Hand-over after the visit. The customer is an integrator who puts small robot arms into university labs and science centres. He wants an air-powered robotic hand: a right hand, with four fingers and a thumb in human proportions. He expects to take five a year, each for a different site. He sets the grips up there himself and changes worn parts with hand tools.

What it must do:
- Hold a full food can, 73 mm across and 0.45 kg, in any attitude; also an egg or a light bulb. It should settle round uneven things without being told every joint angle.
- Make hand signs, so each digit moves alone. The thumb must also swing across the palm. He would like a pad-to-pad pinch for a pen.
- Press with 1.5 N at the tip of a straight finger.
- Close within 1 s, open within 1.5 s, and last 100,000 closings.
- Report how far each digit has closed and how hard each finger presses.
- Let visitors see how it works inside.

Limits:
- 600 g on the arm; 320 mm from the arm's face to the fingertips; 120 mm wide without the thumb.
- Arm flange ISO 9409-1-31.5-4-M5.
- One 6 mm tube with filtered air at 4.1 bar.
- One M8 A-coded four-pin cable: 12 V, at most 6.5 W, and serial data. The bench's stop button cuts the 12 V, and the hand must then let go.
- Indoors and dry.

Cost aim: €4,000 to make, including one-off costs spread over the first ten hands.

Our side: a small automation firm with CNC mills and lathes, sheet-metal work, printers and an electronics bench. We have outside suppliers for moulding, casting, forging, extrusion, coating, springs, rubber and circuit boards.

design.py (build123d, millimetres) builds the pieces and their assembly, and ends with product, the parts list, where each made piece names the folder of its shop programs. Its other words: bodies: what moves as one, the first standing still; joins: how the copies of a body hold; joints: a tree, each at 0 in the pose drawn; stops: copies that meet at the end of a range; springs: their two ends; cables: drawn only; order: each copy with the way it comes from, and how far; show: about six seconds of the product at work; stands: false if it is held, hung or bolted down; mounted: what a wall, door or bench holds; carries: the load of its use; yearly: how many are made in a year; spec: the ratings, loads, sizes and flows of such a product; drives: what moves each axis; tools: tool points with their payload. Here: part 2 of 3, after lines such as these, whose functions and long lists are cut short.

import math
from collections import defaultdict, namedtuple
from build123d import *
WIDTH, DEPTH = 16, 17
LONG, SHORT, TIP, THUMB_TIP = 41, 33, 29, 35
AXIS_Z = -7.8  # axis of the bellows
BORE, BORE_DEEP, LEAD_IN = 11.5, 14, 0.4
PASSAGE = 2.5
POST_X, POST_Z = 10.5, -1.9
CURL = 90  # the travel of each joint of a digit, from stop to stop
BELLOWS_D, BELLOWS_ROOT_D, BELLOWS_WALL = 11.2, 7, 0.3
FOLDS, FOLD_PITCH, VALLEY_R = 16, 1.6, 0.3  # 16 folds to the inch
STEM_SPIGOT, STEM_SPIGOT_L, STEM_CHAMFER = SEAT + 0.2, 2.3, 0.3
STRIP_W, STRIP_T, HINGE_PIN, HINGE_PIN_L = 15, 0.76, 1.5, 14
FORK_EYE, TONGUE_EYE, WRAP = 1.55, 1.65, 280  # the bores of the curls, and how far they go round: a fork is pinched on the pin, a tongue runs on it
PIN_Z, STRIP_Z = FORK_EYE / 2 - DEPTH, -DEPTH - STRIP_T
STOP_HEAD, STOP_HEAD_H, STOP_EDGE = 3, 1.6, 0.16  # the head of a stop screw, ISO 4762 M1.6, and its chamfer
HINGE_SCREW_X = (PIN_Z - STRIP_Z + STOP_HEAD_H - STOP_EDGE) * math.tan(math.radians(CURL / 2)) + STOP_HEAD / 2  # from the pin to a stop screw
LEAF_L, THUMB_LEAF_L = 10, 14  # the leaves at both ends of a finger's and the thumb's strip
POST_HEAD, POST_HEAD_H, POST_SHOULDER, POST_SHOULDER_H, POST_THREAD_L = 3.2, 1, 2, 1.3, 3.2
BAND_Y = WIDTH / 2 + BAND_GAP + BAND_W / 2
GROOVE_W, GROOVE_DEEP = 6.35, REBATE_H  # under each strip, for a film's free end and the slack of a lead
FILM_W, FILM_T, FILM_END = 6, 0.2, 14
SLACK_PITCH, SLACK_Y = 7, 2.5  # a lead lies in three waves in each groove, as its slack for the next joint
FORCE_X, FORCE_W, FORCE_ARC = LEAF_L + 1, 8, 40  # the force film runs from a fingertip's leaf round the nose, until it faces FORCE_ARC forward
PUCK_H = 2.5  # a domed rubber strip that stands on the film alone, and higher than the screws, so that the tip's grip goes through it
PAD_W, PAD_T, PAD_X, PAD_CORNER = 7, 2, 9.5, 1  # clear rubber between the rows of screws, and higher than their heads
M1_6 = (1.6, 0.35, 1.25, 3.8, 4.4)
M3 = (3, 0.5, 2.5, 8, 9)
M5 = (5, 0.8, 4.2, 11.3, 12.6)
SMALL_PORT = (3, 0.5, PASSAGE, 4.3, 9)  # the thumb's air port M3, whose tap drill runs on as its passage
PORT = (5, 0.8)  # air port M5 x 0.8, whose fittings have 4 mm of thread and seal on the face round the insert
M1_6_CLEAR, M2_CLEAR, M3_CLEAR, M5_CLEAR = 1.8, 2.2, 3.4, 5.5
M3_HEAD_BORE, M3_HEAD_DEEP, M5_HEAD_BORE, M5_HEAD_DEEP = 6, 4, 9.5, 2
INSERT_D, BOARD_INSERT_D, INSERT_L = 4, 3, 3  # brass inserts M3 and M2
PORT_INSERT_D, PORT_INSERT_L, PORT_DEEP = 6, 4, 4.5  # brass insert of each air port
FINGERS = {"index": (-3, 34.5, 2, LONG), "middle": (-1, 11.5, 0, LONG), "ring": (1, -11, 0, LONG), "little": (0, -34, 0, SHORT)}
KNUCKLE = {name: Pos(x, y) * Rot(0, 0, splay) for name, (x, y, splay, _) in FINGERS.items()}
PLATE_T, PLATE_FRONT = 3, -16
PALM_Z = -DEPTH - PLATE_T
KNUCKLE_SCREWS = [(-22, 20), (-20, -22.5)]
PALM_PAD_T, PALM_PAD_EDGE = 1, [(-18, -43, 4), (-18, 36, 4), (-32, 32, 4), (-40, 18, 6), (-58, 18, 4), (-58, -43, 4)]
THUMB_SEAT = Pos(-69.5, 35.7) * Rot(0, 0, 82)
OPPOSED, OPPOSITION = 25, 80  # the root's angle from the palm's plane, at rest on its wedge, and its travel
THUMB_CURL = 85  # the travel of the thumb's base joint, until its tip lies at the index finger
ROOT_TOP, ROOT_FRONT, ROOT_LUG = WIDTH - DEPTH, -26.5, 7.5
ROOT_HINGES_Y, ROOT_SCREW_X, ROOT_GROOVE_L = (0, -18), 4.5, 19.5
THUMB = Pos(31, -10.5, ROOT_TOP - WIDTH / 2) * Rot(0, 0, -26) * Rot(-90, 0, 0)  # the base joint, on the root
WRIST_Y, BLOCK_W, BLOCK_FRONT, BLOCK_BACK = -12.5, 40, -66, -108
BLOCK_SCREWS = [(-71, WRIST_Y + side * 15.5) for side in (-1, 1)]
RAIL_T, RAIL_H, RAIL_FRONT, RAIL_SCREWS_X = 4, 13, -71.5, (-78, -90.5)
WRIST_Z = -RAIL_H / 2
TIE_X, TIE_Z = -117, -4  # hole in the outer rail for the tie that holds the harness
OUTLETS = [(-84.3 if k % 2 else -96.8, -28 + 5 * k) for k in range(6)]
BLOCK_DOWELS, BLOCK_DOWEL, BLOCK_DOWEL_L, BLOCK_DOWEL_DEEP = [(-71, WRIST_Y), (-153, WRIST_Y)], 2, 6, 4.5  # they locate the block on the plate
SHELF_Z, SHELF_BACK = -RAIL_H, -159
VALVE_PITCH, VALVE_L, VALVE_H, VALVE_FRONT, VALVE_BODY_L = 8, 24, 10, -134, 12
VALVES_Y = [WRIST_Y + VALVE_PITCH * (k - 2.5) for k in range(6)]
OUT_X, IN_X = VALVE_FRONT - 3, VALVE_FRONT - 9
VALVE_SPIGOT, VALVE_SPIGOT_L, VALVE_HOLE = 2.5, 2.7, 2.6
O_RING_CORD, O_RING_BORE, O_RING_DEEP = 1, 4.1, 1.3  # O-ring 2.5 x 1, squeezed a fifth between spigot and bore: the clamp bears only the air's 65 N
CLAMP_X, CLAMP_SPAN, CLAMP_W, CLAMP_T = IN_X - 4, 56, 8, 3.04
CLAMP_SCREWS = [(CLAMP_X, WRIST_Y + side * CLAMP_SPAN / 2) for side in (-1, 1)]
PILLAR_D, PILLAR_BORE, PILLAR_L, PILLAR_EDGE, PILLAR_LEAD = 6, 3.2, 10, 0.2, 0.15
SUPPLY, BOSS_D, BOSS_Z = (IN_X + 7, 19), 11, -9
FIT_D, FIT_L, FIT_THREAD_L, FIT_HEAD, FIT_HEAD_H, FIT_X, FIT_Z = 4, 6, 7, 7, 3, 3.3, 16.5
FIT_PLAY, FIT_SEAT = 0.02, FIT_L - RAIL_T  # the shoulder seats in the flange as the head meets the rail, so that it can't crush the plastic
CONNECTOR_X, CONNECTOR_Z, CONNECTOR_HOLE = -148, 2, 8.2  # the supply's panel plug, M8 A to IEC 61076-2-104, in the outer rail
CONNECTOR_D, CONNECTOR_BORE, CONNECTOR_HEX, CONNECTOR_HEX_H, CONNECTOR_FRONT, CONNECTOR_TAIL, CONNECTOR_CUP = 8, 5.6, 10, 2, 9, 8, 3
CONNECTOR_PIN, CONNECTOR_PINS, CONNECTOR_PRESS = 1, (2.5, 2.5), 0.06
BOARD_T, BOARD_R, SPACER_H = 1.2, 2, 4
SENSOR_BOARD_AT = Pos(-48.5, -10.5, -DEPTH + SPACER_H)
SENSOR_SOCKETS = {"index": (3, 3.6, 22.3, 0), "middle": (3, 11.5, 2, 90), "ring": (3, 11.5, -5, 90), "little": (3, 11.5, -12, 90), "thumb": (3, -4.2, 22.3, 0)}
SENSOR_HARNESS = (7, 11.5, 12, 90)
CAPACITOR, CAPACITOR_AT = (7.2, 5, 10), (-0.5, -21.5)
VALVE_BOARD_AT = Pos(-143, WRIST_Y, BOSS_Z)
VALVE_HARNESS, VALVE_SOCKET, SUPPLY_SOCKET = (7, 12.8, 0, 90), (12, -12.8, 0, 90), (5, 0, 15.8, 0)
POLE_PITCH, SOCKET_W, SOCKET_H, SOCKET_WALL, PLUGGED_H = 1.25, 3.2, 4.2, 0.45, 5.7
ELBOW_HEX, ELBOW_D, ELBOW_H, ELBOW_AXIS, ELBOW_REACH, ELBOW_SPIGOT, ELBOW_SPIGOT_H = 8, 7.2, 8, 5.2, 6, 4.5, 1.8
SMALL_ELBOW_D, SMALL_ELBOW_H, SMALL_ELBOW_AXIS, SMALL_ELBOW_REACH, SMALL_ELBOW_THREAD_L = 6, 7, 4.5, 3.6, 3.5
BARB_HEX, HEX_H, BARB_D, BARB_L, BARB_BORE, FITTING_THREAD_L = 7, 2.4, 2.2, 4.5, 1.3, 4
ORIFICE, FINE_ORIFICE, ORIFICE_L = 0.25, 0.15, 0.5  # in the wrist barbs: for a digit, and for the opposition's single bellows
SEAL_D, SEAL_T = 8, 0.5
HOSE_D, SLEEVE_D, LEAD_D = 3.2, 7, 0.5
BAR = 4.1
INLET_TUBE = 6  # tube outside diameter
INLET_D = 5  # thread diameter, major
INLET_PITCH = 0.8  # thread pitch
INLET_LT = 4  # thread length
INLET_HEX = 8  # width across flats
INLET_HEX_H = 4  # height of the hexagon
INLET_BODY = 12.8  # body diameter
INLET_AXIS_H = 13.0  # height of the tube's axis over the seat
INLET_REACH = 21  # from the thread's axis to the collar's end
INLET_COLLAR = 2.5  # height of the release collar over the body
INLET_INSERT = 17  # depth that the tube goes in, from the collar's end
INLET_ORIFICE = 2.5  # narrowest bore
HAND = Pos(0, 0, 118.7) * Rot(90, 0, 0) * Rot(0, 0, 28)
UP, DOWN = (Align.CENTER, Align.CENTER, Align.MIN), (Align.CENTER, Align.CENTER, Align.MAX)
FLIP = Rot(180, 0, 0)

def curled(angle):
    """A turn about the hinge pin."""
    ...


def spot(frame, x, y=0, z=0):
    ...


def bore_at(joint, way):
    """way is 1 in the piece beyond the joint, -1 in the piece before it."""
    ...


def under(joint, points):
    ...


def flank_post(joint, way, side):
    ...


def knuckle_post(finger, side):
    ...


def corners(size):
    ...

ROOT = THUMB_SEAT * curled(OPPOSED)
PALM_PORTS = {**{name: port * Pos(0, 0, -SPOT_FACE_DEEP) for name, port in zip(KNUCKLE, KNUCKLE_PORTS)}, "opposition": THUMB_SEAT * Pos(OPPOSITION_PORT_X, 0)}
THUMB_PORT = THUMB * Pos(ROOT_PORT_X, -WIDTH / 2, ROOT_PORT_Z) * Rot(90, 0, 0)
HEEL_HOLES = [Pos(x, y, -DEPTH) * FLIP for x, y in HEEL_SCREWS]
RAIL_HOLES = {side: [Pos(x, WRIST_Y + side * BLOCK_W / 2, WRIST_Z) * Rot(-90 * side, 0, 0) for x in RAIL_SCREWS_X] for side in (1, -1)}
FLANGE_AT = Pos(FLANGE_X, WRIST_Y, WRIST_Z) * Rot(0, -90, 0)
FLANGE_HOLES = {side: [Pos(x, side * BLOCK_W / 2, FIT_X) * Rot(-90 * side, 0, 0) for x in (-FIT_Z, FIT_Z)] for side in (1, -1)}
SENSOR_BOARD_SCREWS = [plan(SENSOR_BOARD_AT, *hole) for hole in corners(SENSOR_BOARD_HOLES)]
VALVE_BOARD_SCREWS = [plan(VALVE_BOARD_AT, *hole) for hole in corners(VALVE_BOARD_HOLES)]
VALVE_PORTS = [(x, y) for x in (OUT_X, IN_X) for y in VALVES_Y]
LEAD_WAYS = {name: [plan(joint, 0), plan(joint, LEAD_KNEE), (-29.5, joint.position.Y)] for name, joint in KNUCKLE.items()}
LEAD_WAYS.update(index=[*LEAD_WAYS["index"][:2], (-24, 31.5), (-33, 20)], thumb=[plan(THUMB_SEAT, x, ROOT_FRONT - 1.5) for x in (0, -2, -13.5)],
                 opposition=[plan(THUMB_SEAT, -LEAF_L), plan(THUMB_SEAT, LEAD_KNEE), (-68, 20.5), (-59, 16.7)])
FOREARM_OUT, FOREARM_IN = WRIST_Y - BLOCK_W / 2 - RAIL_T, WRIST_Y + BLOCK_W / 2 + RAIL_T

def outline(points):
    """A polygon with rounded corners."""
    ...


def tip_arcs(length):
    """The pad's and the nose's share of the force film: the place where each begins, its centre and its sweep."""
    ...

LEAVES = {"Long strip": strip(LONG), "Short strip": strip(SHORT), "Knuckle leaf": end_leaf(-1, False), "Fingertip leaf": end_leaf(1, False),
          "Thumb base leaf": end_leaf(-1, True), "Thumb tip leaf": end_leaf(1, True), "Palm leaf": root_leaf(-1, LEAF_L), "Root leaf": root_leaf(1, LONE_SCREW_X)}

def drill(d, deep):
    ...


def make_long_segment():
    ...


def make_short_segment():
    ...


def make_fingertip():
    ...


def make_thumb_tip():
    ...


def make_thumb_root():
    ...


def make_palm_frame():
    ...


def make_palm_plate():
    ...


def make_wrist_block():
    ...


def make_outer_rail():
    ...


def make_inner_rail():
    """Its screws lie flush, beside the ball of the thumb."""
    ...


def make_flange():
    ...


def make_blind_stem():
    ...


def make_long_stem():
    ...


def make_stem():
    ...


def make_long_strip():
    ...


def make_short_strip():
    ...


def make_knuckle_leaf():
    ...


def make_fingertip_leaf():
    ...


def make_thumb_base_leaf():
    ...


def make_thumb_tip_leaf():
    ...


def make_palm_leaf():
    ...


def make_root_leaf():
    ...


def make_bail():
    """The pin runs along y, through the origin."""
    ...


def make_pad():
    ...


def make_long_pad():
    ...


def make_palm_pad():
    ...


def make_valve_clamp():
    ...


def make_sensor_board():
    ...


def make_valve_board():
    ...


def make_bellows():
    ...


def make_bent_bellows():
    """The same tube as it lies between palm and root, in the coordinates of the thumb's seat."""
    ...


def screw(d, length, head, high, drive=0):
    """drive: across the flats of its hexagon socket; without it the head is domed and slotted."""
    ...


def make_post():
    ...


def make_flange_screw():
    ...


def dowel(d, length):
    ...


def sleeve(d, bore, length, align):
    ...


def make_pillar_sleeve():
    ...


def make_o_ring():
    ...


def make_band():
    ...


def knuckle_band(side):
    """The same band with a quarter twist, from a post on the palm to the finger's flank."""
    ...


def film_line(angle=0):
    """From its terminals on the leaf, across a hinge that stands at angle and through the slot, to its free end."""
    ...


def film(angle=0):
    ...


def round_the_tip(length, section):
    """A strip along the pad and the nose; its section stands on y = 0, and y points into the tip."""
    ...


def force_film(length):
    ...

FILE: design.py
def puck(length):
    with BuildSketch() as crown:
        with BuildLine():
            Line((-FORCE_W / 2, -FILM_T), (FORCE_W / 2, -FILM_T))
            ThreePointArc((FORCE_W / 2, -FILM_T), (0, -FILM_T - PUCK_H), (-FORCE_W / 2, -FILM_T))
        make_face()
    with BuildPart() as part:
        round_the_tip(length, crown.sketch)
    return part.part


def hexagon_stud(across, thread_l, high):
    with BuildSketch(mode=Mode.PRIVATE) as hexagon:
        RegularPolygon(across / 2, 6, major_radius=False)
    extrude(hexagon.sketch, high)
    Cylinder(PORT[0] / 2, thread_l, align=DOWN)


def barb():
    Cylinder(BARB_D / 2 - 0.2, BARB_L, align=UP)
    with Locations((0, 0, BARB_L)):
        Cone(BARB_D / 2 + 0.1, BARB_D / 2 - 0.2, BARB_L / 2, align=DOWN)


def make_elbow_stud():
    with BuildPart() as stud:
        hexagon_stud(ELBOW_HEX, FITTING_THREAD_L, HEX_H)
        Cylinder(ELBOW_SPIGOT / 2, HEX_H + ELBOW_SPIGOT_H, align=UP)
        Hole(PASSAGE / 2)
    return stud.part


def make_elbow_body():
    out = Pos(0, 0, ELBOW_AXIS) * Rot(0, 90, 0)
    with BuildPart() as body:
        with Locations((0, 0, HEX_H)):
            Cylinder(ELBOW_D / 2, ELBOW_H - HEX_H, align=UP)
        fillet(body.edges().group_by(Axis.Z)[-1], 1)
        with Locations(out):
            Cylinder(HOSE_D / 2 + 0.2, ELBOW_REACH, align=UP)
        with Locations(out * Pos(0, 0, ELBOW_REACH)):
            barb()
        with Locations(out * Pos(0, 0, ELBOW_REACH + BARB_L)):
            drill(BARB_BORE, ELBOW_REACH + BARB_L)
        with Locations((0, 0, ELBOW_AXIS + 1)):
            drill(PASSAGE, ELBOW_H)
        Cylinder(ELBOW_SPIGOT / 2, HEX_H + ELBOW_SPIGOT_H, align=UP, mode=Mode.SUBTRACT)
    return body.part


def make_small_elbow():
    out = Pos(0, 0, SMALL_ELBOW_AXIS) * Rot(0, 90, 0)
    with BuildPart() as body:
        Cylinder(SMALL_ELBOW_D / 2, SMALL_ELBOW_H, align=UP)
        fillet(body.edges().group_by(Axis.Z)[-1], 1)
        Cylinder(SMALL_PORT[0] / 2, SMALL_ELBOW_THREAD_L, align=DOWN)
        with Locations(out):
            Cylinder(HOSE_D / 2, SMALL_ELBOW_REACH, align=UP)
        with Locations(out * Pos(0, 0, SMALL_ELBOW_REACH)):
            barb()
        with Locations(out * Pos(0, 0, SMALL_ELBOW_REACH + BARB_L)):
            drill(BARB_BORE, SMALL_ELBOW_REACH + BARB_L)
        with Locations((0, 0, SMALL_ELBOW_AXIS + 1)):
            drill(BARB_BORE + 0.2, SMALL_ELBOW_H + SMALL_ELBOW_THREAD_L)
    return body.part


def wrist_barb(orifice):
    with BuildPart() as fitting:
        hexagon_stud(BARB_HEX, FITTING_THREAD_L, HEX_H)
        Cylinder(SEAL_D / 2, SEAL_T, align=UP)
        with Locations((0, 0, HEX_H)):
            barb()
        Hole(BARB_BORE / 2)
        Cylinder(BARB_BORE / 2, ORIFICE_L, align=UP)
        Hole(orifice / 2)
    return fitting.part


def make_inlet_stud():
    with BuildPart() as stud:
        with BuildSketch():
            RegularPolygon(INLET_HEX / 2, 6, major_radius=False)
        extrude(amount=INLET_HEX_H)
        Cylinder(INLET_D / 2, INLET_LT, align=(Align.CENTER, Align.CENTER, Align.MAX))
        chamfer(stud.faces().sort_by(Axis.Z)[0].edges(), INLET_PITCH * 0.6)
        Cylinder(INLET_ORIFICE / 2 + 1, INLET_HEX_H + 4, align=(Align.CENTER, Align.CENTER, Align.MIN))  # the body swivels on this
        Cylinder(INLET_ORIFICE / 2, 80, mode=Mode.SUBTRACT)
    return stud.part


def make_inlet_body():
    up, out = (Align.CENTER, Align.CENTER, Align.MIN), (0, 90, 0)
    with BuildPart() as body:
        with Locations((0, 0, INLET_HEX_H + 0.1)):
            Cylinder(INLET_BODY / 2, INLET_AXIS_H - INLET_HEX_H - 0.1, align=up)
        with Locations(Location((0, 0, INLET_AXIS_H), out)):
            Cylinder(INLET_BODY / 2, INLET_REACH - INLET_COLLAR, align=up)
            Sphere(INLET_BODY / 2)
        chamfer(body.faces().sort_by(Axis.X)[-1].edges(), 0.6)
        with Locations((0, 0, INLET_HEX_H)):
            Cylinder(INLET_ORIFICE / 2 + 1.05, 4.1, align=up, mode=Mode.SUBTRACT)
            Cylinder(INLET_ORIFICE / 2, INLET_AXIS_H - INLET_HEX_H, align=up, mode=Mode.SUBTRACT)
        with Locations(Location((0, 0, INLET_AXIS_H), out)):
            Cylinder(INLET_ORIFICE / 2, INLET_REACH, align=up, mode=Mode.SUBTRACT)
        with Locations(Location((INLET_REACH - INLET_INSERT, 0, INLET_AXIS_H), out)):
            Cylinder(INLET_TUBE / 2 + 0.1, INLET_INSERT, align=up, mode=Mode.SUBTRACT)  # the tube stops here
        with Locations(Location((INLET_REACH - INLET_COLLAR - 6, 0, INLET_AXIS_H), out)):
            Cylinder(INLET_TUBE / 2 + 1, 6, align=up, mode=Mode.SUBTRACT)  # room for the collar's sleeve
    return body.part


def make_inlet_collar():
    up, out, x = (Align.CENTER, Align.CENTER, Align.MIN), (0, 90, 0), INLET_REACH - INLET_COLLAR
    with BuildPart() as collar:
        with Locations(Location((x - 4.5, 0, INLET_AXIS_H), out)):
            Cylinder(INLET_TUBE / 2 + 0.95, 4.5 + INLET_COLLAR, align=up)
        with Locations(Location((x + 1.1, 0, INLET_AXIS_H), out)):
            Cylinder(INLET_TUBE / 2 + 2, INLET_COLLAR - 1.1, align=up)
        chamfer(collar.faces().sort_by(Axis.X)[-1].edges(), 0.3)
        with Locations(Location((x, 0, INLET_AXIS_H), out)):
            Cylinder(INLET_TUBE / 2 + 0.1, 20, mode=Mode.SUBTRACT)
    return collar.part


def make_valve_body():
    """It hangs under z = 0 with its front at x = 0, and plugs into the manifold with two spigots."""
    with BuildPart() as body:
        with Locations((-VALVE_BODY_L / 2, 0)):
            Box(VALVE_BODY_L, VALVE_PITCH - 0.1, VALVE_H, align=DOWN)
        chamfer(body.edges().filter_by(Axis.Y).group_by(Axis.X)[-1].sort_by(Axis.Z)[0], 2)
        with Locations(*((x - VALVE_FRONT, 0, VALVE_SPIGOT_L) for x in (OUT_X, IN_X))):
            Cylinder(VALVE_SPIGOT / 2, VALVE_SPIGOT_L, align=DOWN)
            drill(1.5, 2 * VALVE_SPIGOT_L)
    return body.part


def make_valve_coil():
    with BuildPart() as coil:
        with Locations((-(VALVE_L + VALVE_BODY_L) / 2, 0, 0)):
            Box(VALVE_L - VALVE_BODY_L, VALVE_PITCH - 0.1, VALVE_H, align=DOWN)
        with Locations((-(VALVE_L + VALVE_BODY_L) / 2, 0, -VALVE_H / 2)):  # the winding, in the window of its iron frame
            Box(VALVE_L - VALVE_BODY_L - 3, VALVE_PITCH, VALVE_H - 2, mode=Mode.SUBTRACT)
            Cylinder(VALVE_PITCH / 2 - 0.4, VALVE_L - VALVE_BODY_L - 3, rotation=(0, 90, 0))
    return coil.part


def plug_shape(poles, tight=0):
    """One corner is cut off, as a key."""
    x, y = (poles - 1) * POLE_PITCH / 2 + 1.5 - SOCKET_WALL, SOCKET_W / 2 - SOCKET_WALL + tight
    return Pos(0, 0, 1) * outline([(-x, -y), (x, -y), (x, y - 0.7), (x - 0.7, y), (-x, y)])


def socket(poles):
    with BuildPart() as part:
        Box((poles - 1) * POLE_PITCH + 3, SOCKET_W, SOCKET_H, align=UP)
        extrude(plug_shape(poles), SOCKET_H, mode=Mode.SUBTRACT)
    return part.part


def plug(poles):
    with BuildPart() as part:
        extrude(plug_shape(poles, 0.02), PLUGGED_H - 1)
    return part.part


def hexagon_ring():
    with BuildSketch(mode=Mode.PRIVATE) as hexagon:
        RegularPolygon(CONNECTOR_HEX / 2, 6, major_radius=False)
        Circle(CONNECTOR_D / 2, mode=Mode.SUBTRACT)
    extrude(hexagon.sketch, CONNECTOR_HEX_H)


def make_connector_shell():
    """Its hexagon seats on z = 0, and the cable's socket screws on from +z."""
    with BuildPart() as shell:
        hexagon_ring()
        with Locations((0, 0, CONNECTOR_FRONT)):
            Cylinder(CONNECTOR_D / 2, CONNECTOR_FRONT + CONNECTOR_TAIL, align=DOWN)
        chamfer(shell.edges().sort_by(Axis.Z)[-1], LEAD_IN)
        Hole(CONNECTOR_BORE / 2)
    return shell.part


def make_connector_contacts():
    with BuildPart() as contacts:
        Cylinder((CONNECTOR_BORE + CONNECTOR_PRESS) / 2, CONNECTOR_TAIL, align=DOWN)
        with Locations(*((x, y, CONNECTOR_FRONT - 2) for x, y in corners(CONNECTOR_PINS))):
            Cylinder(CONNECTOR_PIN / 2, CONNECTOR_FRONT - 2 + CONNECTOR_TAIL + CONNECTOR_CUP, align=DOWN)
    return contacts.part


def make_connector_nut():
    with BuildPart() as nut:
        hexagon_ring()
    return nut.part


def make_capacitor():
    with BuildPart() as capacitor:
        Box(*CAPACITOR, align=UP)
        fillet(capacitor.edges().filter_by(Axis.Z), 0.5)
    return capacitor.part


def make_cable_tie():
    with BuildPart() as tie:
        Cylinder(SLEEVE_D / 2 + 1, 2.5)
        with Locations((0, SLEEVE_D / 2 + 1.8)):
            Box(5, 3.6, 4.7)
        Hole(SLEEVE_D / 2)
    return tie.part


def make_anchor_tie():
    """Through the outer rail and round the harness. x runs across the rail from its outer face, y upward from its top."""
    low, inner = TIE_Z + 1.1, RAIL_T + 0.1
    loop = outline([(-0.1, low, 0.1), (inner, low, 0.1), (13, 0.5, 3), (13, SLEEVE_D + 1.1, 4), (-0.1, SLEEVE_D + 1.1, 4)])
    with BuildPart() as tie:
        with BuildSketch():
            add(offset(loop, 1, mode=Mode.PRIVATE))
            with Locations((-2.8, 1)):
                Rectangle(3.6, 5)
            add(loop, mode=Mode.SUBTRACT)
        extrude(amount=1.25, both=True)
    return tie.part


# ======== Where each copy lies, on which body, and in which order it goes on
PLACES, BODIES = defaultdict(list), defaultdict(list)
JOINS, JOINTS, DRIVES, STOPS, SPRINGS, CABLES, FLOWS, TOOLS, ORDER = ([] for _ in range(9))
DIGIT_TORQUE, ROOT_TORQUE = {"rated": 0.13, "peak": 0.19}, {"rated": 0.11, "peak": 0.16}
FOLD_ROOM = (-FOLD_PITCH / 2, 0, AXIS_Z + BELLOWS_ROOT_D / 2 - BELLOWS_WALL)  # a point in the air between stem and folds
LEAD_Z, FILM_LEAD_Z, OVER_PIN_Z = GROOVE_DEEP / 2 - DEPTH, STRIP_Z - FILM_T, TONGUE_EYE + STRIP_T + LEAD_D / 2 - DEPTH  # of a lead in a groove, at a bend film, and over a curl


def put(piece, place, body="palm"):
    PLACES[piece].append(HAND * place)
    BODIES[body].append(name := f"{piece}-{len(PLACES[piece])}")
    return name


def point(frame, x=0, y=0, z=0):
    return [round(v, 3) for v in spot(HAND * frame, x, y, z)]


def heading(frame, x, y, z):
    return [round(v, 5) for v in (spot(HAND * frame, x, y, z) - spot(HAND * frame, 0)).normalized()]


def step(names, frame=Pos(), way=(0, 0, 1), travel=30):
    return {"put": [names] if isinstance(names, str) else names, "from": heading(frame, *way), "travel": travel}


def fasten(piece, holes, body="palm", through=0):
    """The step that drives a screw into each of these parallel holes."""
    return step([put(piece, hole * Pos(0, 0, through), body) for hole in holes], holes[0])


def cable(d, finish, route, start, end, barbs=False):
    """route: body and place of each point; start and end: the way it runs there; barbs: its first and last stretch are held straight."""
    points = [spot(place, 0) for _, place in route]
    ways = [start, *(tuple((b - a).normalized() + (c - b).normalized()) for a, b, c in zip(points, points[1:], points[2:])), end]
    if barbs:
        ways[1], ways[-2] = start, end
    CABLES.append({"d": d, "finish": finish, "through": [[body, point(place), heading(Pos(), *way)] for (body, place), way in zip(route, ways)]})


def along(frame, x, y, z):
    return tuple(spot(frame, x, y, z) - spot(frame, 0))


def on_palm(*points):
    return [("palm", Pos(*p)) for p in points]


def cartridge(joint, before, beyond, end="Stem", tube="Bellows", angle=0):
    """A bellows with its two stems; the last of an air line ends in a blind one. Returns its name and the step that builds it aside."""
    bellows = put(tube, joint if angle else joint * Pos(0, 0, AXIS_Z), before[0])
    steps = [{"put": [bellows]}]
    for way, piece, frame, (body, holder) in ((-1, "Stem", joint, before), (1, end, joint * curled(angle), beyond)):
        stem = put(piece, bore_at(frame, way) * Pos(0, 0, -BORE_DEEP - STEM_SPIGOT_L), body)
        JOINS.extend([[bellows, stem, "glue"], [stem, holder, "press"]])
        steps.append(step(stem, frame, (way, 0, 0), 20))
    return bellows, {"group": bellows + " with stems", "steps": steps}


def leaf_on(piece, joint, body):
    """A strip or leaf. Returns its name, the step that drives its screws, and the stop screws at each end, by the side on which the flat lies."""
    name, leaf = put(piece, joint, body), LEAVES[piece]
    stops = {way: leaf.stops(way, x) for x, way in leaf.ends}
    screws = {at: put("Stop screw" if any(at in row for row in stops.values()) else "Hinge screw", hole * Pos(0, 0, STRIP_T), body) for at, hole in zip(leaf.screws, under(joint, leaf.screws))}
    return name, step(list(screws.values()), joint, (0, 0, -1)), {way: [screws[at] for at in row] for way, row in stops.items()}


def hinge(joint, body, fork, hinges_y=(0,), angle=0):
    """Returns the step that springs the bail over the bellows, and the steps that push the pins in. The fork's curls are then pinched on each pin."""
    pins = [put("Hinge pin", joint * Pos(0, y + HINGE_PIN_L / 2, PIN_Z) * Rot(90, 0, 0), body) for y in hinges_y]
    bail = put("Bail", joint * curled(angle / 2) * Pos(0, 0, PIN_Z), body)
    JOINS.extend([*([pin, fork, "crimp"] for pin in pins), [bail, pins[0], "linked"]])
    return {"put": [bail], "in_place": "opened"}, [step(pin, joint, (0, way, 0), 20) for pin, way in zip(pins, (1, -1))]


def ligament(piece, place, before, post_before, beyond, post_beyond):
    band = put(piece, place, before)
    SPRINGS.append({"copy": band, "from": [before, point(post_before, z=POST_SHOULDER_H / 2)], "to": [beyond, point(post_beyond, z=POST_SHOULDER_H / 2)]})
    return {"put": [band], "in_place": "threaded"}  # it is stretched over the heads of its posts


def axis_of(name, joint, before, beyond, bellows, meeting, torque=None, travel=CURL):
    """Vented, the joint lies on one stop, and the air drives it to the other, where the pairs of copies in meeting touch.
    Each air line is one drive, which stands at its first joint, with a torque. The joints beyond it have the same bellows and pressure, and go on closing when the first is blocked."""
    JOINTS.append({"name": name, "type": "hinge", "on": before[0], "moves": beyond[0], "at": point(joint, z=PIN_Z), "axis": heading(joint, 0, 1, 0), "range": [0, travel], "flexes": bellows,
                   **({} if torque else {"holds_by": "load"})})
    STOPS.extend([{"joint": name, "at": 0, "between": [before[1], beyond[1]]}, *({"joint": name, "at": travel, "between": list(pair)} for pair in meeting)])
    if torque:
        DRIVES.append({"joint": name, "by": [bellows, beyond[1]], **torque, "speed": 160})


def stick(piece, place, body, on):
    """A self-adhesive piece on the palm side. Returns its name and its step."""
    name = put(piece, place, body)
    JOINS.append([name, on, "glue"])
    return name, step(name, place, (0, 0, -1), 10)


def bend_film(piece, joint, before, beyond, angle=0):
    """It is threaded through the slot beyond the joint, where it slides, and stuck down at its other end; it stands as a leaf spring between the two"""
    name, _ = stick(piece, joint, *before)
    SPRINGS.append({"copy": name, "from": [before[0], point(joint, *film_line(angle)[0])], "to": [beyond, point(joint, *film_line(angle)[-1])]})
    return {"put": [name], "in_place": "threaded"}


def digit(name, joint, base, lengths, joint_names, base_posts):
    """Lays out a finger or the thumb on its base (body, copy). Returns the steps that build and mount it, the way of a fingertip's lead, and the end of its air line."""
    thumb = name == "thumb"
    kinds = [{LONG: ("Long segment", "Long strip", "Long pad"), SHORT: ("Short segment", "Short strip", "Pad")}[length] for length in lengths[:-1]]
    kinds.append(("Thumb tip", "Thumb tip leaf", None) if thumb else ("Fingertip", "Fingertip leaf", None))
    aside, mount, lead, before = [], [], [], base
    fork, base_screws, fork_stops = leaf_on("Thumb base leaf" if thumb else "Knuckle leaf", joint, base[0])
    for k, ((piece, leaf, pad_piece), length, joint_name) in enumerate(zip(kinds, lengths, joint_names)):
        last, body = k == len(lengths) - 1, f"{name} tip" if k == len(lengths) - 1 else f"{name} segment {k + 1}"
        beyond = (body, put(piece, joint, body))
        tongue, screws, stops = leaf_on(leaf, joint, body)
        bellows, with_stems = cartridge(joint, before, beyond, "Blind stem" if last else "Stem")
        bail, pinned = hinge(joint, before[0], fork)
        axis_of(f"{name} {joint_name}", joint, before, beyond, bellows, zip(fork_stops[-1], stops[1]), None if k else DIGIT_TORQUE)
        with_strip = [{"put": [beyond[1]]}, step(tongue, joint, (0, 0, -1), 10), screws]
        steps = aside if k else mount
        near_posts = {side: flank_post(joint, -1, side) for side in (1, -1)} if k else base_posts
        if k:
            aside += [with_stems, step("@" + with_stems["group"], joint, (1, 0, 0), 40), bail, {"group": body, "steps": with_strip}, step("@" + body, joint, (1, 0, 0)), *pinned]
        else:
            aside += [*with_strip, with_stems, step("@" + with_stems["group"], joint, (-1, 0, 0), 40), bail, step(fork, joint, (-1, 0, 0), 20), *pinned]
            mount += [*(fasten("Post", [post], before[0]) for post in near_posts.values()), step("@" + name, joint, (1, 0, 0), 130), base_screws,
                      bend_film("Bend film", joint, (before[0], fork), body)]
        for side, post in near_posts.items():
            aside += [fasten("Post", [post], before[0])] if k else []
            aside.append(fasten("Post", [flank_post(joint, 1, side)], body))
            flat = (post.position - flank_post(joint, -1, side).position).length < 0.01
            band = ("Band", joint * Pos(0, side * BAND_Y, POST_Z)) if flat else ("Thumb side knuckle band" if side > 0 else "Far side knuckle band", joint)
            steps.append(ligament(*band, before[0], post, body, flank_post(joint, 1, side)))
        lead += [(before[0], joint * Pos(-HINGE_SCREW_X, 0, LEAD_Z)), (before[0], joint * Pos(0, 0, OVER_PIN_Z)), (body, joint * Pos(HINGE_SCREW_X, 0, LEAD_Z))]
        if last:
            TOOLS.append({"on": beyond[1], "at": point(joint * tip_arcs(length)[1][0], z=0 if thumb else -FILM_T - PUCK_H), "payload_kg": 0.09})  # a fifth of a full can
            end = point(joint, *FOLD_ROOM)
        if last and not thumb:
            sensor, stuck = stick("Force film", joint, *beyond)
            aside += [stuck, stick("Puck", joint, body, sensor)[1]]
            lead.append((body, joint * Pos(FORCE_X + 0.3, 0, LEAD_D / 2 - DEPTH)))
        elif not thumb:
            lead += [(body, joint * Pos(length / 2 + n * SLACK_PITCH, SLACK_Y * (-1) ** n, LEAD_Z)) for n in (-1, 0, 1)]
            aside.append(stick(pad_piece, joint * Pos(length / 2, 0, STRIP_Z - PAD_T), body, tongue)[1])
        before, fork, fork_stops, joint = beyond, tongue, stops, joint * Pos(length, 0)
    return [{"group": name, "steps": aside}, *mount], lead[::-1], end


def inserts(piece, holes, holder):
    """The step that sets an insert in each of these parallel holes."""
    names = [put(piece, hole, holder[0]) for hole in holes]
    JOINS.extend([name, holder[1], "press"] for name in names)  # knurled, and pressed in hot
    return step(names, holes[0])


def elbow(port, turn, holder):
    """Returns its steps, and the place where the hose begins, with x along the barb."""
    place, body = port * Rot(0, 0, turn), holder[0]
    parts = [put("Elbow stud", port, body), put("Elbow body", place, body)]
    JOINS.append([*parts, "press"])  # as sold: the body swivels stiffly on an O-ring
    return [inserts("Port insert", [port], holder), step(parts, port)], place * Pos(ELBOW_REACH, 0, ELBOW_AXIS)


def on_board(at, poles, x, y, turn):
    return at * Pos(x, y, BOARD_T) * Rot(0, 0, turn)


def fit_board(piece, at, screws, screw_piece, parts):
    """parts: the piece and place of each part that is soldered on."""
    name, soldered = put(piece, at), [put(*part) for part in parts]
    JOINS.extend([part, name, "solder"] for part in soldered)
    ORDER.extend([{"group": piece, "steps": [{"put": [name]}, step(soldered)]}, step("@" + piece), fasten(screw_piece, [Pos(x, y, at.position.Z) for x, y in screws], through=BOARD_T)])
    plugs = [(put(part[0].replace("socket", "plug"), part[1]), copy) for part, copy in zip(parts, soldered) if "socket" in part[0]]
    JOINS.extend([*pair, "press"] for pair in plugs)  # a friction lock, which pulls apart by hand
    ORDER.append(step([pair[0] for pair in plugs]))


# Wrist and forearm
PLATE, BLOCK, FRAME = put("Palm plate", Pos()), put("Wrist block", Pos()), put("Palm frame", Pos())

DOWELS = [put("Dowel", Pos(x, y, PALM_Z + 0.5)) for x, y in BLOCK_DOWELS]
# The annealed block is softened with solvent vapour, so that nothing runs into its channels, and pressed flat on the plate; each line is leak-tested before the ports' inserts go in
JOINS += [[BLOCK, PLATE, "glue"], *([dowel, PLATE, "press"] for dowel in DOWELS)]
ORDER += [{"put": [PLATE]}, inserts("Insert", [Pos(x, y, -DEPTH) for x, y in KNUCKLE_SCREWS + BLOCK_SCREWS], ("palm", PLATE)),
          inserts("Board insert", [Pos(x, y, -DEPTH) for x, y in SENSOR_BOARD_SCREWS], ("palm", PLATE)), step(DOWELS),
          {"group": "manifold", "steps": [{"put": [BLOCK]}, inserts("Insert", [Pos(x, y, -DEPTH) * FLIP for x, y in CLAMP_SCREWS], ("palm", BLOCK))]},
          step("@manifold"), fasten("Palm screw", [Pos(x, y, -M3_HEAD_DEEP) for x, y in BLOCK_SCREWS]),
          inserts("Board insert", [Pos(x, y, BOSS_Z) for x, y in VALVE_BOARD_SCREWS], ("palm", BLOCK)),
          inserts("Port insert", [*(Pos(*outlet) for outlet in OUTLETS), Pos(*SUPPLY, BOSS_Z)], ("palm", BLOCK))]
RAILS = {}
for side, piece, held_by, sunk in ((-1, "Outer rail", "Wrist screw", 0), (1, "Inner rail", "Flat wrist screw", M5_HEAD_DEEP)):
    RAILS[side] = put(piece, Pos(0, WRIST_Y + side * (BLOCK_W + RAIL_T) / 2 + RAIL_T / 2, WRIST_Z) * Rot(-90, 0, 0))
    JOINS.append([RAILS[side], BLOCK, "glue"])  # solvent cement, polycarbonate to polycarbonate, along the block's side and the shelf
    ORDER += [step(RAILS[side]), fasten(held_by, RAIL_HOLES[side], through=RAIL_T - sunk)]

# Fingers. All digits are built on the frame, and their leads laid in its grooves, before it goes on the plate.
LEADS, BLIND_ENDS, SPOUTS, ON_FRAME = {}, {}, {}, [{"put": [FRAME]}]
for finger, (_, _, _, first) in FINGERS.items():
    steps, LEADS[finger], BLIND_ENDS[finger] = digit(finger, KNUCKLE[finger], ("palm", FRAME), (first, SHORT, TIP), ("base", "middle", "end"),
                                                     {side: knuckle_post(finger, side) for side in (1, -1)})
    ON_FRAME += steps

# Thumb
thumb_root = ("thumb root", put("Thumb root", ROOT, "thumb root"))
steps, _, BLIND_ENDS["thumb"] = digit("thumb", ROOT * THUMB, thumb_root, (SHORT, THUMB_TIP), ("base", "end"), {side: flank_post(ROOT * THUMB, -1, side) for side in (1, -1)})
# With its root at rest the thumb closes on the index finger's side; swung under the palm, it closes on the finger's first segment just before its base joint's stop screws meet.
next(joint for joint in JOINTS if joint["name"] == "thumb base").update(range=[0, THUMB_CURL], after={"thumb opposition": OPPOSITION})
STOPS[:] = [stop for stop in STOPS if (stop["joint"], stop["at"]) != ("thumb base", CURL)]
root_bellows, with_stems = cartridge(THUMB_SEAT, ("palm", FRAME), thumb_root, "Long stem", "Bent bellows", OPPOSED)
(fork, on_palm_edge, fork_stops), (tongue, on_root, tongue_stops) = leaf_on("Palm leaf", THUMB_SEAT, "palm"), leaf_on("Root leaf", ROOT, "thumb root")
bail, pinned = hinge(THUMB_SEAT, "palm", fork, ROOT_HINGES_Y, OPPOSED)
axis_of("thumb opposition", THUMB_SEAT, ("palm", FRAME), thumb_root, root_bellows, zip(fork_stops[-1], tongue_stops[1]), ROOT_TORQUE, OPPOSITION)
BLIND_ENDS["opposition"] = point(THUMB_SEAT, -BORE_DEEP / 3, *FOLD_ROOM[1:])
ON_FRAME += [steps[0], with_stems,
             {"group": "thumb on its root", "steps": [{"put": [thumb_root[1]]}, *steps[1:], step(tongue, ROOT, (0, 0, -1), 10), on_root, step("@" + with_stems["group"], ROOT, (-1, 0, 0), 40),
                                                      bail, step(fork, THUMB_SEAT, (-1, 0, 0), 20), *pinned]},
             step("@thumb on its root", THUMB_SEAT, (1, 0, 0), 40), on_palm_edge, bend_film("Opposition bend film", THUMB_SEAT, ("palm", fork), "thumb root", OPPOSED)]
ORDER += [{"group": "digits on the frame", "steps": ON_FRAME}, step("@digits on the frame"), fasten("Palm screw", [Pos(x, y, -M3_HEAD_DEEP) for x, y in KNUCKLE_SCREWS]),
          fasten("Heel screw", HEEL_HOLES, through=PLATE_T), stick("Palm pad", Pos(0, 0, PALM_Z - PALM_PAD_T), "palm", PLATE)[1]]

# Air fittings and valves
LINES = ("little", "ring", "middle", "index", "opposition", "thumb")  # in the order of the valves and outlets
for line, turn in (("index", 212), ("middle", 165), ("ring", 208), ("little", 180), ("opposition", 100)):
    fitted, SPOUTS[line] = elbow(PALM_PORTS[line], turn, ("palm", FRAME))
    ORDER += fitted
small_elbow = ROOT * THUMB_PORT * Rot(0, 0, 168)
SPOUTS["thumb"] = small_elbow * Pos(SMALL_ELBOW_REACH, 0, SMALL_ELBOW_AXIS)
inlet = Pos(*SUPPLY, BOSS_Z)
valves = [Pos(VALVE_FRONT, y, PALM_Z) for y in VALVES_Y]
inlet_parts = [put(f"Inlet {part}", inlet * Rot(0, 0, 180)) for part in ("stud", "body", "collar")]
JOINS += [[*pair, "snap"] for pair in zip(inlet_parts, inlet_parts[1:])]
ORDER += [step(put("Small elbow", small_elbow, "thumb root"), small_elbow),
          step([put("Fine wrist barb" if line == "opposition" else "Wrist barb", Pos(*outlet)) for line, outlet in zip(LINES, OUTLETS)]), step(inlet_parts),
          step([put("O-ring", Pos(x, y, PALM_Z + O_RING_DEEP - O_RING_CORD / 2)) for x, y in VALVE_PORTS], FLIP),
          *(step([put("Valve body", valve), put("Valve coil", valve)], FLIP) for valve in valves),
          step([put("Pillar", Pos(x, y, PALM_Z - PILLAR_L)) for x, y in CLAMP_SCREWS], FLIP),
          step(put("Valve clamp", Pos(CLAMP_X, WRIST_Y, PALM_Z - VALVE_H - CLAMP_T)), FLIP),
          fasten("Clamp screw", [Pos(x, y, PALM_Z - VALVE_H) * FLIP for x, y in CLAMP_SCREWS], through=CLAMP_T)]

# Boards and flange. On a robot the flange is bolted on first, and the hand then goes over it.
ORDER.append(step([put("Spacer", Pos(x, y, -DEPTH)) for x, y in SENSOR_BOARD_SCREWS]))
fit_board("Sensor board", SENSOR_BOARD_AT, SENSOR_BOARD_SCREWS, "Board screw",
          [*(("Sensor socket", on_board(SENSOR_BOARD_AT, *at)) for at in SENSOR_SOCKETS.values()),
           ("Harness socket", on_board(SENSOR_BOARD_AT, *SENSOR_HARNESS)), ("Capacitor", SENSOR_BOARD_AT * Pos(*CAPACITOR_AT, BOARD_T))])
fit_board("Valve board", VALVE_BOARD_AT, VALVE_BOARD_SCREWS, "Short board screw",
          [(piece, on_board(VALVE_BOARD_AT, *at)) for piece, at in (("Harness socket", VALVE_HARNESS), ("Valve socket", VALVE_SOCKET), ("Supply socket", SUPPLY_SOCKET))])
CONNECTOR_AT = Pos(CONNECTOR_X, FOREARM_OUT, CONNECTOR_Z) * Rot(90, 0, 0)
FLANGE = put("Flange", FLANGE_AT)
connector = [put("Connector shell", CONNECTOR_AT), put("Connector contacts", CONNECTOR_AT)]
JOINS.append([*connector, "press"])  # as sold
ORDER += [step(connector, CONNECTOR_AT),
          step(put("Connector nut", CONNECTOR_AT * Pos(0, 0, -RAIL_T - CONNECTOR_HEX_H)), CONNECTOR_AT, (0, 0, -1), 10),
          step(FLANGE, way=(-1, 0, 0)), *(fasten("Flange screw", [FLANGE_AT * hole for hole in holes], through=-FIT_SEAT) for holes in FLANGE_HOLES.values())]

# Hoses: the points on each line's way from its outlet to its elbow
HOSES = {"little": [(-92.5, -29, 17), (-80, -32.5, 20.5), (-66, -36.5, 17.5), (-49, -35.5, 10.5), (-38, -35, 5.2)],
         "ring": [(-80, -23, 16.5), (-69, -24.5, 20.5), (-55.5, -29, 16), (-45.5, -27.5, 11), (-35.5, -20.5, 5.4)],
         "middle": [(-91.5, -17, 19.5), (-78.5, -16, 22.5), (-64, -14, 15.5), (-56, -3, 12), (-50.5, 7, 9), (-41, 13, 4.8)],
         "index": [(-80.5, -12.5, 16.5), (-69, -10.5, 21.5), (-59, -2, 19.5), (-53.5, 11.5, 12), (-44, 18.5, 7.5)],
         "opposition": [(-102.5, -5, 20.5), (-108, 3.5, 24), (-110, 13.5, 19.5), (-105, 19, 11), (-91, 17.5, 5.5)],
         "thumb": [(-79, -5, 24), (-66, -6, 36), (-55, 1, 39), (-57, 14.5, 31), (-61.5, 27, 17.5), (-63, 37.5, 7.5)]}  # its arch is the slack for the opposition
for k, line in enumerate(LINES):
    way, spout, barb_at = HOSES[line], SPOUTS[line], Pos(*OUTLETS[k], HEX_H)
    body = "thumb root" if line == "thumb" else "palm"
    cable(HOSE_D, "clear", [("palm", barb_at), ("palm", barb_at * Pos(0, 0, BARB_L)), *on_palm(*way), (body, spout * Pos(BARB_L, 0)), (body, spout)], (0, 0, 1), along(spout, -1, 0, 0), barbs=True)
    FLOWS += [{"of": "air", "bar": BAR, "in": point(Pos(OUT_X, VALVES_Y[k], -DEPTH)), "out": point(Pos(*OUTLETS[k], -PORT_DEEP - 1)), "bore": 1},
              {"of": "air", "bar": BAR, "in": point(ROOT * THUMB_PORT if line == "thumb" else PALM_PORTS[line]), "out": BLIND_ENDS[line], "bore": 1}]
FLOWS.append({"of": "air", "bar": BAR, "in": point(inlet, 1 - INLET_REACH, 0, INLET_AXIS_H), "out": point(Pos(IN_X, VALVES_Y[0], -DEPTH)), "bore": 1})

# Sensor leads: under the strips and over their curls, along the frame's grooves, and up beside the board into their plugs. Each is a twisted pair
RISES = {"index": (-43, 17.8), "middle": (-30.8, -6), "ring": (-30.8, -15.5), "little": (-30.8, -25), "thumb": (-51, 16.9), "opposition": (-55, 16.6)}


def sensor_lead(start, way, name, socket, pole, aside=0.0):
    """start: its points from the film on, which it leaves along way; name: the groove that it takes; aside: how far it lies off the middle."""
    groove = [Vector(x, y, LEAD_Z) for x, y in LEAD_WAYS[name][1:]]
    groove.insert(-1, groove[-1] + (groove[-2] - groove[-1]).normalized() * 2.5)  # it turns only once it has left the groove
    across = Vector(0, 0, 1).cross(groove[-1] - groove[0]).normalized() * aside
    end = spot(on_board(SENSOR_BOARD_AT, *SENSOR_SOCKETS[socket]), pole * POLE_PITCH, 0, PLUGGED_H)
    rise = Vector(*RISES[name], end.Z) + Vector(aside, aside)
    floor = Vector(rise.X, rise.Y, groove[-1].Z)
    floor += (groove[-1] - floor).normalized() * 2
    cable(LEAD_D, "light grey plastic", [*start, *on_palm(*(tuple(p + across) for p in groove), tuple(floor), (rise.X, rise.Y, floor.Z + 2.5), tuple(rise),
                                                          tuple((rise + end) / 2 + Vector(0, 0, 3)), tuple(end))], way, (0, 0, -1))


for finger, joint in KNUCKLE.items():
    sensor_lead(LEADS[finger], along(joint, -1, 0, 0), finger, finger, 1, -0.3)
    sensor_lead([("palm", joint * Pos(-LEAF_L, -0.3, FILM_LEAD_Z))], along(joint, -1, 0, 0), finger, finger, -1, 0.3)
round_root = [("thumb root", ROOT * THUMB * Pos(x, 0, z)) for x, z in ((-LEAF_L, FILM_LEAD_Z), (2 - THUMB_LEAF_L, FILM_LEAD_Z - LEAD_D))]
round_root += [("thumb root", ROOT * Pos(*at)) for at in ((ROOT_LUG + 1.5, -22.5, -10), (ROOT_LUG - 0.5, ROOT_FRONT - 0.8, -12))]
sensor_lead([*round_root, ("palm", THUMB_SEAT * Pos(1.5, ROOT_FRONT - 1.5, LEAD_Z))], along(ROOT * THUMB, -1, 0, 0), "thumb", "thumb", -1)
sensor_lead([("palm", THUMB_SEAT * Pos(-LEAF_L, 0, FILM_LEAD_Z))], along(THUMB_SEAT, -1, 0, 0), "opposition", "thumb", 1)

# Harness: seven red wires in an orange braid, from the sensor board round the heel of the hand to the valve board
SLEEVE = [(-41, -16, 3), (-46.5, -29.5, 3.8), (-54.5, -41, 4), (-64.4, -47.8, 4), (-75.8, -50.1, 4), (-88.9, -48.9, 4), (-99.5, -44.8, 4), (-111, -36.2, 4.5), (-120, -26, 4.5)]
SLEEVE_IN, SLEEVE_OUT = Vector(-0.35, -1, 0.06).normalized(), Vector(-0.62, 0.78, 0).normalized()
cable(SLEEVE_D, "#e8730c plastic", on_palm(*SLEEVE), tuple(SLEEVE_IN), tuple(SLEEVE_OUT))
for at, mouth, way in ((on_board(SENSOR_BOARD_AT, *SENSOR_HARNESS), SLEEVE[0], SLEEVE_IN), (on_board(VALVE_BOARD_AT, *VALVE_HARNESS), SLEEVE[-1], -SLEEVE_OUT)):
    for k in range(SENSOR_HARNESS[0]):
        pole = spot(at, (k - 3) * POLE_PITCH, 0, PLUGGED_H)
        core = Plane(mouth, z_dir=way).location * Rot(0, 0, 60 * k) * Pos(1.6 * (k > 0), 0)
        cable(1, "#c8301e plastic", [("palm", Pos(pole)), ("palm", core)], (0, 0, 1), tuple(way))
ORDER.append({"put": [put("Cable tie", Plane(Vector(SLEEVE[0]) + SLEEVE_IN * 2, x_dir=Vector(0, 0, 1).cross(SLEEVE_IN), z_dir=SLEEVE_IN).location)], "in_place": "tied"})
anchor = put("Anchor tie", Plane((TIE_X, FOREARM_OUT, 0), x_dir=(0, 1, 0), z_dir=(1, 0, 0)).location)
JOINS.append([anchor, RAILS[-1], "tie"])
ORDER.append({"put": [anchor], "in_place": "tied"})

# Valve leads: a green pair from each coil, round the end of the shelf. Each pair is one cable
LEAD_LOOP_X = SHELF_BACK - 9.5
for k, y in enumerate(VALVES_Y):
    pole = spot(on_board(VALVE_BOARD_AT, *VALVE_SOCKET), (k - 2.5) * 2 * POLE_PITCH, 0, PLUGGED_H)
    cable(1.2, "#1f7a4a plastic", on_palm((VALVE_FRONT - VALVE_L, y, PALM_Z - VALVE_H / 2), (SHELF_BACK - 6, (2 * y + pole.Y) / 3, PALM_Z), (LEAD_LOOP_X, pole.Y, pole.Z - 1),
                                         ((LEAD_LOOP_X + pole.X) / 2, pole.Y, pole.Z + 6), tuple(pole)), (-1, 0, 0), (0, 0, -1))

# Supply leads: 12 V, ground and the serial pair, from the connector's solder cups over the valve board. The socket's fifth pole is for the programmer.
for k, (pin, colour) in enumerate(zip(corners(CONNECTOR_PINS), ("#7a4a22", "#1f4fae", "white", "black"))):
    cup, pole = spot(CONNECTOR_AT, *pin, -CONNECTOR_TAIL - CONNECTOR_CUP), spot(on_board(VALVE_BOARD_AT, *SUPPLY_SOCKET), (k - 2) * POLE_PITCH, 0, PLUGGED_H)
    cable(1, colour + " plastic", on_palm(tuple(cup), (pole.X, pole.Y - 6, pole.Z + 5.5), tuple(pole)), (0, 1, 0), (0, 0, -1))


def pose(index=0, middle=0, ring=0, little=0, thumb=0, opposition=0):
    """The joints of a digit share one air line, so they curl together: 0 is vented, 1 is the full curl, on the stops."""
    share = {"index": index, "middle": middle, "ring": ring, "little": little, "thumb": thumb}
    angles = {joint["name"]: round(share[joint["name"].split()[0]] * joint["range"][1]) for joint in JOINTS}
    return {**angles, "thumb opposition": opposition}


def copies(name, piece):
    return [place * piece for place in PLACES[name]]


if __name__ == "__main__":
    assembly = Compound(children=[
        *copies("Palm plate", make_palm_plate()),  # Palm plate
        *copies("Palm frame", make_palm_frame()),  # Palm frame
        *copies("Wrist block", make_wrist_block()),  # Wrist block
        *copies("Outer rail", make_outer_rail()),  # Outer rail
        *copies("Inner rail", make_inner_rail()),  # Inner rail
        *copies("Flange", make_flange()),  # Flange
        *copies("Long segment", make_long_segment()),  # Long segment
        *copies("Short segment", make_short_segment()),  # Short segment
        *copies("Fingertip", make_fingertip()),  # Fingertip
        *copies("Thumb root", make_thumb_root()),  # Thumb root
        *copies("Thumb tip", make_thumb_tip()),  # Thumb tip
        *copies("Stem", make_stem()),  # Stem
        *copies("Blind stem", make_blind_stem()),  # Blind stem
        *copies("Long stem", make_long_stem()),  # Long stem
        *copies("Long strip", make_long_strip()),  # Long strip
        *copies("Short strip", make_short_strip()),  # Short strip
        *copies("Knuckle leaf", make_knuckle_leaf()),  # Knuckle leaf
        *copies("Fingertip leaf", make_fingertip_leaf()),  # Fingertip leaf
        *copies("Thumb base leaf", make_thumb_base_leaf()),  # Thumb base leaf
        *copies("Thumb tip leaf", make_thumb_tip_leaf()),  # Thumb tip leaf
        *copies("Palm leaf", make_palm_leaf()),  # Palm leaf
        *copies("Root leaf", make_root_leaf()),  # Root leaf
        *copies("Bail", make_bail()),  # Bail
        *copies("Pad", make_pad()),  # Pad
        *copies("Long pad", make_long_pad()),  # Long pad
        *copies("Palm pad", make_palm_pad()),  # Palm pad
        *copies("Valve clamp", make_valve_clamp()),  # Valve clamp
        *copies("Sensor board", make_sensor_board()),  # Sensor board
        *copies("Valve board", make_valve_board()),  # Valve board
        *copies("Bellows", make_bellows()),  # Bellows
        *copies("Bent bellows", make_bent_bellows()),  # Bent bellows
        *copies("Hinge pin", dowel(HINGE_PIN, HINGE_PIN_L)),  # Hinge pin
        *copies("Post", make_post()),  # Post
        *copies("Band", make_band()),  # Band
        *copies("Thumb side knuckle band", knuckle_band(1)),  # Thumb side knuckle band
        *copies("Far side knuckle band", knuckle_band(-1)),  # Far side knuckle band
        *copies("Bend film", film()),  # Bend film
        *copies("Opposition bend film", film(OPPOSED)),  # Opposition bend film
        *copies("Force film", force_film(TIP)),  # Force film
        *copies("Puck", puck(TIP)),  # Puck
        *copies("Elbow stud", make_elbow_stud()),  # Elbow stud
        *copies("Elbow body", make_elbow_body()),  # Elbow body
        *copies("Small elbow", make_small_elbow()),  # Small elbow
        *copies("Wrist barb", wrist_barb(ORIFICE)),  # Wrist barb
        *copies("Fine wrist barb", wrist_barb(FINE_ORIFICE)),  # Fine wrist barb
        *copies("Inlet stud", make_inlet_stud()),  # Inlet stud
        *copies("Inlet body", make_inlet_body()),  # Inlet body
        *copies("Inlet collar", make_inlet_collar()),  # Inlet collar
        *copies("Valve body", make_valve_body()),  # Valve body
        *copies("Valve coil", make_valve_coil()),  # Valve coil
        *copies("Sensor socket", socket(3)),  # Sensor socket
        *copies("Sensor plug", plug(3)),  # Sensor plug
        *copies("Harness socket", socket(SENSOR_HARNESS[0])),  # Harness socket
        *copies("Harness plug", plug(SENSOR_HARNESS[0])),  # Harness plug
        *copies("Valve socket", socket(VALVE_SOCKET[0])),  # Valve socket
        *copies("Valve plug", plug(VALVE_SOCKET[0])),  # Valve plug
        *copies("Supply socket", socket(SUPPLY_SOCKET[0])),  # Supply socket
        *copies("Supply plug", plug(SUPPLY_SOCKET[0])),  # Supply plug
        *copies("Connector shell", make_connector_shell()),  # Connector shell
        *copies("Connector contacts", make_connector_contacts()),  # Connector contacts
        *copies("Connector nut", make_connector_nut()),  # Connector nut
        *copies("Capacitor", make_capacitor()),  # Capacitor
        *copies("Cable tie", make_cable_tie()),  # Cable tie
        *copies("Anchor tie", make_anchor_tie()),  # Anchor tie
        *copies("O-ring", make_o_ring()),  # O-ring
        *copies("Pillar", make_pillar_sleeve()),  # Pillar
        *copies("Dowel", dowel(BLOCK_DOWEL, BLOCK_DOWEL_L)),  # Dowel
        *copies("Board insert", sleeve(BOARD_INSERT_D, 2, INSERT_L, DOWN)),  # Board insert
        *copies("Insert", sleeve(INSERT_D, M3[0], INSERT_L, DOWN)),  # Insert
        *copies("Port insert", sleeve(PORT_INSERT_D, PORT[0], PORT_INSERT_L, DOWN)),  # Port insert
        *copies("Spacer", sleeve(4, M2_CLEAR, SPACER_H, UP)),  # Spacer
        *copies("Hinge screw", screw(1.6, 4, 2.5, 0.9)),  # Hinge screw
        *copies("Stop screw", screw(1.6, 4, STOP_HEAD, STOP_HEAD_H, 1.5)),  # Stop screw
        *copies("Board screw", screw(2, 8, 3.8, 2, 1.5)),  # Board screw
        *copies("Short board screw", screw(2, 4, 3.8, 2, 1.5)),  # Short board screw
        *copies("Palm screw", screw(3, 16, 5.5, 3, 2.5)),  # Palm screw
        *copies("Clamp screw", screw(3, 20, 5.5, 3, 2.5)),  # Clamp screw
        *copies("Flange screw", make_flange_screw()),  # Flange screw
        *copies("Heel screw", screw(3, 10, 5.7, 1.65, 2)),  # Heel screw
        *copies("Wrist screw", screw(5, 14, 8.5, 5, 4)),  # Wrist screw
        *copies("Flat wrist screw", screw(5, 12, 9, 1.5, 3)),  # Flat wrist screw
    ])


def made(name, material, finish, **more):
    return {name: {"folder": name.lower().replace(" ", "_"), "material": material, "finish": finish, **more}}


def bought(what, material, finish, grams, thread=None, **more):
    """thread: diameter, pitch and length of a male thread below z = 0."""
    threads = {"threads": [{"male": True, "d": thread[0], "pitch": thread[1], "from": [0, 0, 0], "to": [0, 0, -thread[2]]}]} if thread else {}
    return {"bought": what, "material": material, "finish": finish, "grams": grams, **threads, **more}


CLEAR_PIECES = ("Palm plate", "Palm frame", "Wrist block", "Outer rail", "Inner rail", "Long segment", "Short segment", "Fingertip", "Thumb root", "Thumb tip")
TUBE = bought("corrugated tube 1/4 inch bore, 11.2 outside, 16 folds to the inch, polyurethane 60 Shore D, 6 bar, cut to 1 inch", "TPU", "#f0e2d2 plastic", 0.8, flexible=True)
ELASTIC = bought("elastic band 9.5 mm, 1 x 0.8 section, latex, 0.9 N at 21 mm", "rubber NR", "#2a1c10 rubber", 0.04, flexible=True)
BEND_FILM = bought("resistive bend sensor film 24 x 6, 25 kohm", "PET", "#e2cdb0 plastic", 0.05, flexible=True)
WRIST_BARB = "hose barb fitting M5 with sealing washer and {} mm orifice, 1.6 mm hose bore, nylon, 8 bar"
CONNECTOR = "circular connector M8 A, 4 pins, male, panel to 5 mm, front mount, 30 V, 3 A"
CABLE_TIE = bought("cable tie 2.5 x 100, nylon, 80 N", "pa66", "black plastic", 0.1, flexible=True)
ELBOW = "swivel elbow M5 with sealing washer, barb for 1.6 mm hose bore, 8 bar"
INLET = "push-in elbow M5, 6 mm tube, swivelling, 10 bar"
VALVE = "miniature solenoid valve 3/2, 8 mm, closed at rest, venting through its tail, 12 V 1 W, holds in at 6 V, switches in 3 ms, 7 bar, 0.5 mm orifice, plug-in spigots"

product = {
    "name": "2 pneumatic anthropomorphic hand",
    "yearly": 5,
    "pieces": {
        **{name: piece for clear in CLEAR_PIECES for name, piece in made(clear, "PC", "clear").items()},
        **made("Flange", "aluminium 6061-T6", "aluminium"),
        **made("Stem", "TPU", "#f0e2d2 plastic"),  # rod of 60 Shore D
        **made("Blind stem", "TPU", "#f0e2d2 plastic"),
        **made("Long stem", "TPU", "#f0e2d2 plastic"),
        **{name: piece for leaf in LEAVES for name, piece in made(leaf, "brass C260", "#e8d4b8 paint").items()},  # half hard
        **made("Bail", "stainless spring steel 301", "stainless steel"),
        **{name: piece for soft in ("Pad", "Long pad", "Palm pad") for name, piece in made(soft, "rubber", "clear").items()},  # self-adhesive polyurethane sheet, 50 Shore A
        **made("Valve clamp", "aluminium 5052-H32", "aluminium"),
        **made("Sensor board", "FR4", "#17606e plastic"),
        **made("Valve board", "FR4", "#17606e plastic"),
        "Hinge pin": {"bought": "ISO2338 1.5x14", "finish": "stainless steel"},
        "Post": bought("miniature shoulder screw M1.6 x 3.2, shoulder 2 x 1.3, low head, hexagon socket 1.5", "steel", "blackened steel", 0.15, (*M1_6[:2], POST_THREAD_L)),
        # One kind each of tube, band and bend film; each way that they lie has a name of its own
        "Bellows": TUBE, "Bent bellows": TUBE, "Band": ELASTIC, "Thumb side knuckle band": ELASTIC, "Far side knuckle band": ELASTIC, "Bend film": BEND_FILM, "Opposition bend film": BEND_FILM,
        "Force film": bought("force-sensing resistor film, strip 8 wide, trimmed to length, 0.2 to 100 N", "PET", "#b9b4b8 plastic", 0.05, flexible=True),
        "Puck": bought("self-adhesive bumper strip, domed 8 x 2.5, clear polyurethane rubber 60 Shore A, cut to length", "rubber", "clear", 0.3),
        "Elbow stud": bought(ELBOW, "brass", "brass", 1.4, (*PORT, FITTING_THREAD_L)),
        "Elbow body": bought(ELBOW, "PA6", "#dcbc84 plastic", 0.3),
        "Small elbow": bought("fixed elbow M3, self-sealing thread, barb for 1.6 mm hose bore, nylon, 8 bar", "PA6", "#e6c9a0 plastic", 0.25, (*SMALL_PORT[:2], SMALL_ELBOW_THREAD_L)),
        **{name: bought(WRIST_BARB.format(orifice), "PA6", "#eadcc8 plastic", 0.2, (*PORT, FITTING_THREAD_L)) for name, orifice in (("Wrist barb", ORIFICE), ("Fine wrist barb", FINE_ORIFICE))},
        "Inlet stud": bought(INLET, "brass", "nickel", 2.5, (INLET_D, INLET_PITCH, INLET_LT)),
        "Inlet body": bought(INLET, "pbt", "black plastic", 3.9),
        "Inlet collar": bought(INLET, "pom", "blue plastic", 0.26),
        "Valve body": bought(VALVE, "pbt", "#1f5fae plastic", 1.2),
        "Valve coil": bought(VALVE, "steel", "grey paint", 3.3),
        **{f"{name} {half}": bought(f"wire-to-board {half} 1.25 mm pitch, {poles} poles, keyed, 1 A", "PA6", finish, 0.03 * poles)
           for name, poles, finish in (("Sensor", 3, "black plastic"), ("Harness", 7, "black plastic"), ("Valve", 12, "white plastic"), ("Supply", 5, "white plastic"))
           for half in ("socket", "plug")},
        "Connector shell": bought(CONNECTOR, "brass", "nickel", 3, (CONNECTOR_D, 0.5, CONNECTOR_TAIL)),
        "Connector contacts": bought(CONNECTOR, "pa66", "black plastic", 0.7),
        "Connector nut": bought("panel nut M8 x 0.5, 10 across flats", "brass", "nickel", 0.6,
                                threads=[{"male": False, "d": CONNECTOR_D, "pitch": 0.5, "from": [0, 0, 0], "to": [0, 0, CONNECTOR_HEX_H]}]),
        "Capacitor": bought("film capacitor 1 uF 63 V, 5 mm pitch", "PET", "#d8341c plastic", 0.5),
        "Cable tie": CABLE_TIE, "Anchor tie": CABLE_TIE,
        "O-ring": {"bought": "ORING 2.5x1", "material": "rubber NBR", "finish": "black rubber"},
        "Pillar": bought("aluminium round spacer M3 x 10, plain, outside 6", "aluminium", "plain aluminium", 0.55),
        "Dowel": {"bought": "ISO2338 2x6", "finish": "stainless steel"},
        "Board insert": {"bought": "INSERT M2x3", "finish": "brass"},
        "Insert": {"bought": "INSERT M3x3", "finish": "brass"},
        "Port insert": {"bought": "INSERT M5x4", "finish": "brass"},
        "Spacer": bought("round spacer M2 x 4, bore 2.2, outside 4, nylon", "pa6", "natural white nylon", 0.04),
        "Hinge screw": bought("spectacle screw M1.6 x 4, head 2.5, slotted, brass", "brass", "brass", 0.08, (*M1_6[:2], 4)),
        "Stop screw": {"bought": "ISO4762 M1.6x4", "material": "steel", "finish": "brass"},  # brass-plated steel, whose heads keep their chamfers
        # The screws that go into metal have a nylon locking patch, as liquid lockers craze polycarbonate
        "Board screw": {"bought": "ISO4762 M2x8", "finish": "stainless steel"},
        "Short board screw": {"bought": "ISO4762 M2x4", "finish": "stainless steel"},
        "Palm screw": {"bought": "ISO4762 M3x16", "finish": "blackened steel"},
        "Clamp screw": {"bought": "ISO4762 M3x20", "finish": "blackened steel"},
        "Flange screw": bought("shoulder screw 4 x 6, M3, 12.9", "alloy steel 12.9", "blackened steel", 1.7, (*M3[:2], FIT_THREAD_L)),
        "Heel screw": {"bought": "ISO7380 M3x10", "finish": "stainless steel"},
        "Wrist screw": {"bought": "ISO4762 M5x14", "finish": "blackened steel"},
        "Flat wrist screw": bought("ultra-low head socket screw M5 x 12, head 9 x 1.5", "steel", "stainless steel", 2.3, (*M5[:2], 12)),
    },
    "bodies": dict(BODIES),
    "joins": JOINS,
    "joints": JOINTS,
    "stops": STOPS,
    "springs": SPRINGS,
    "drives": DRIVES,
    "tools": TOOLS,
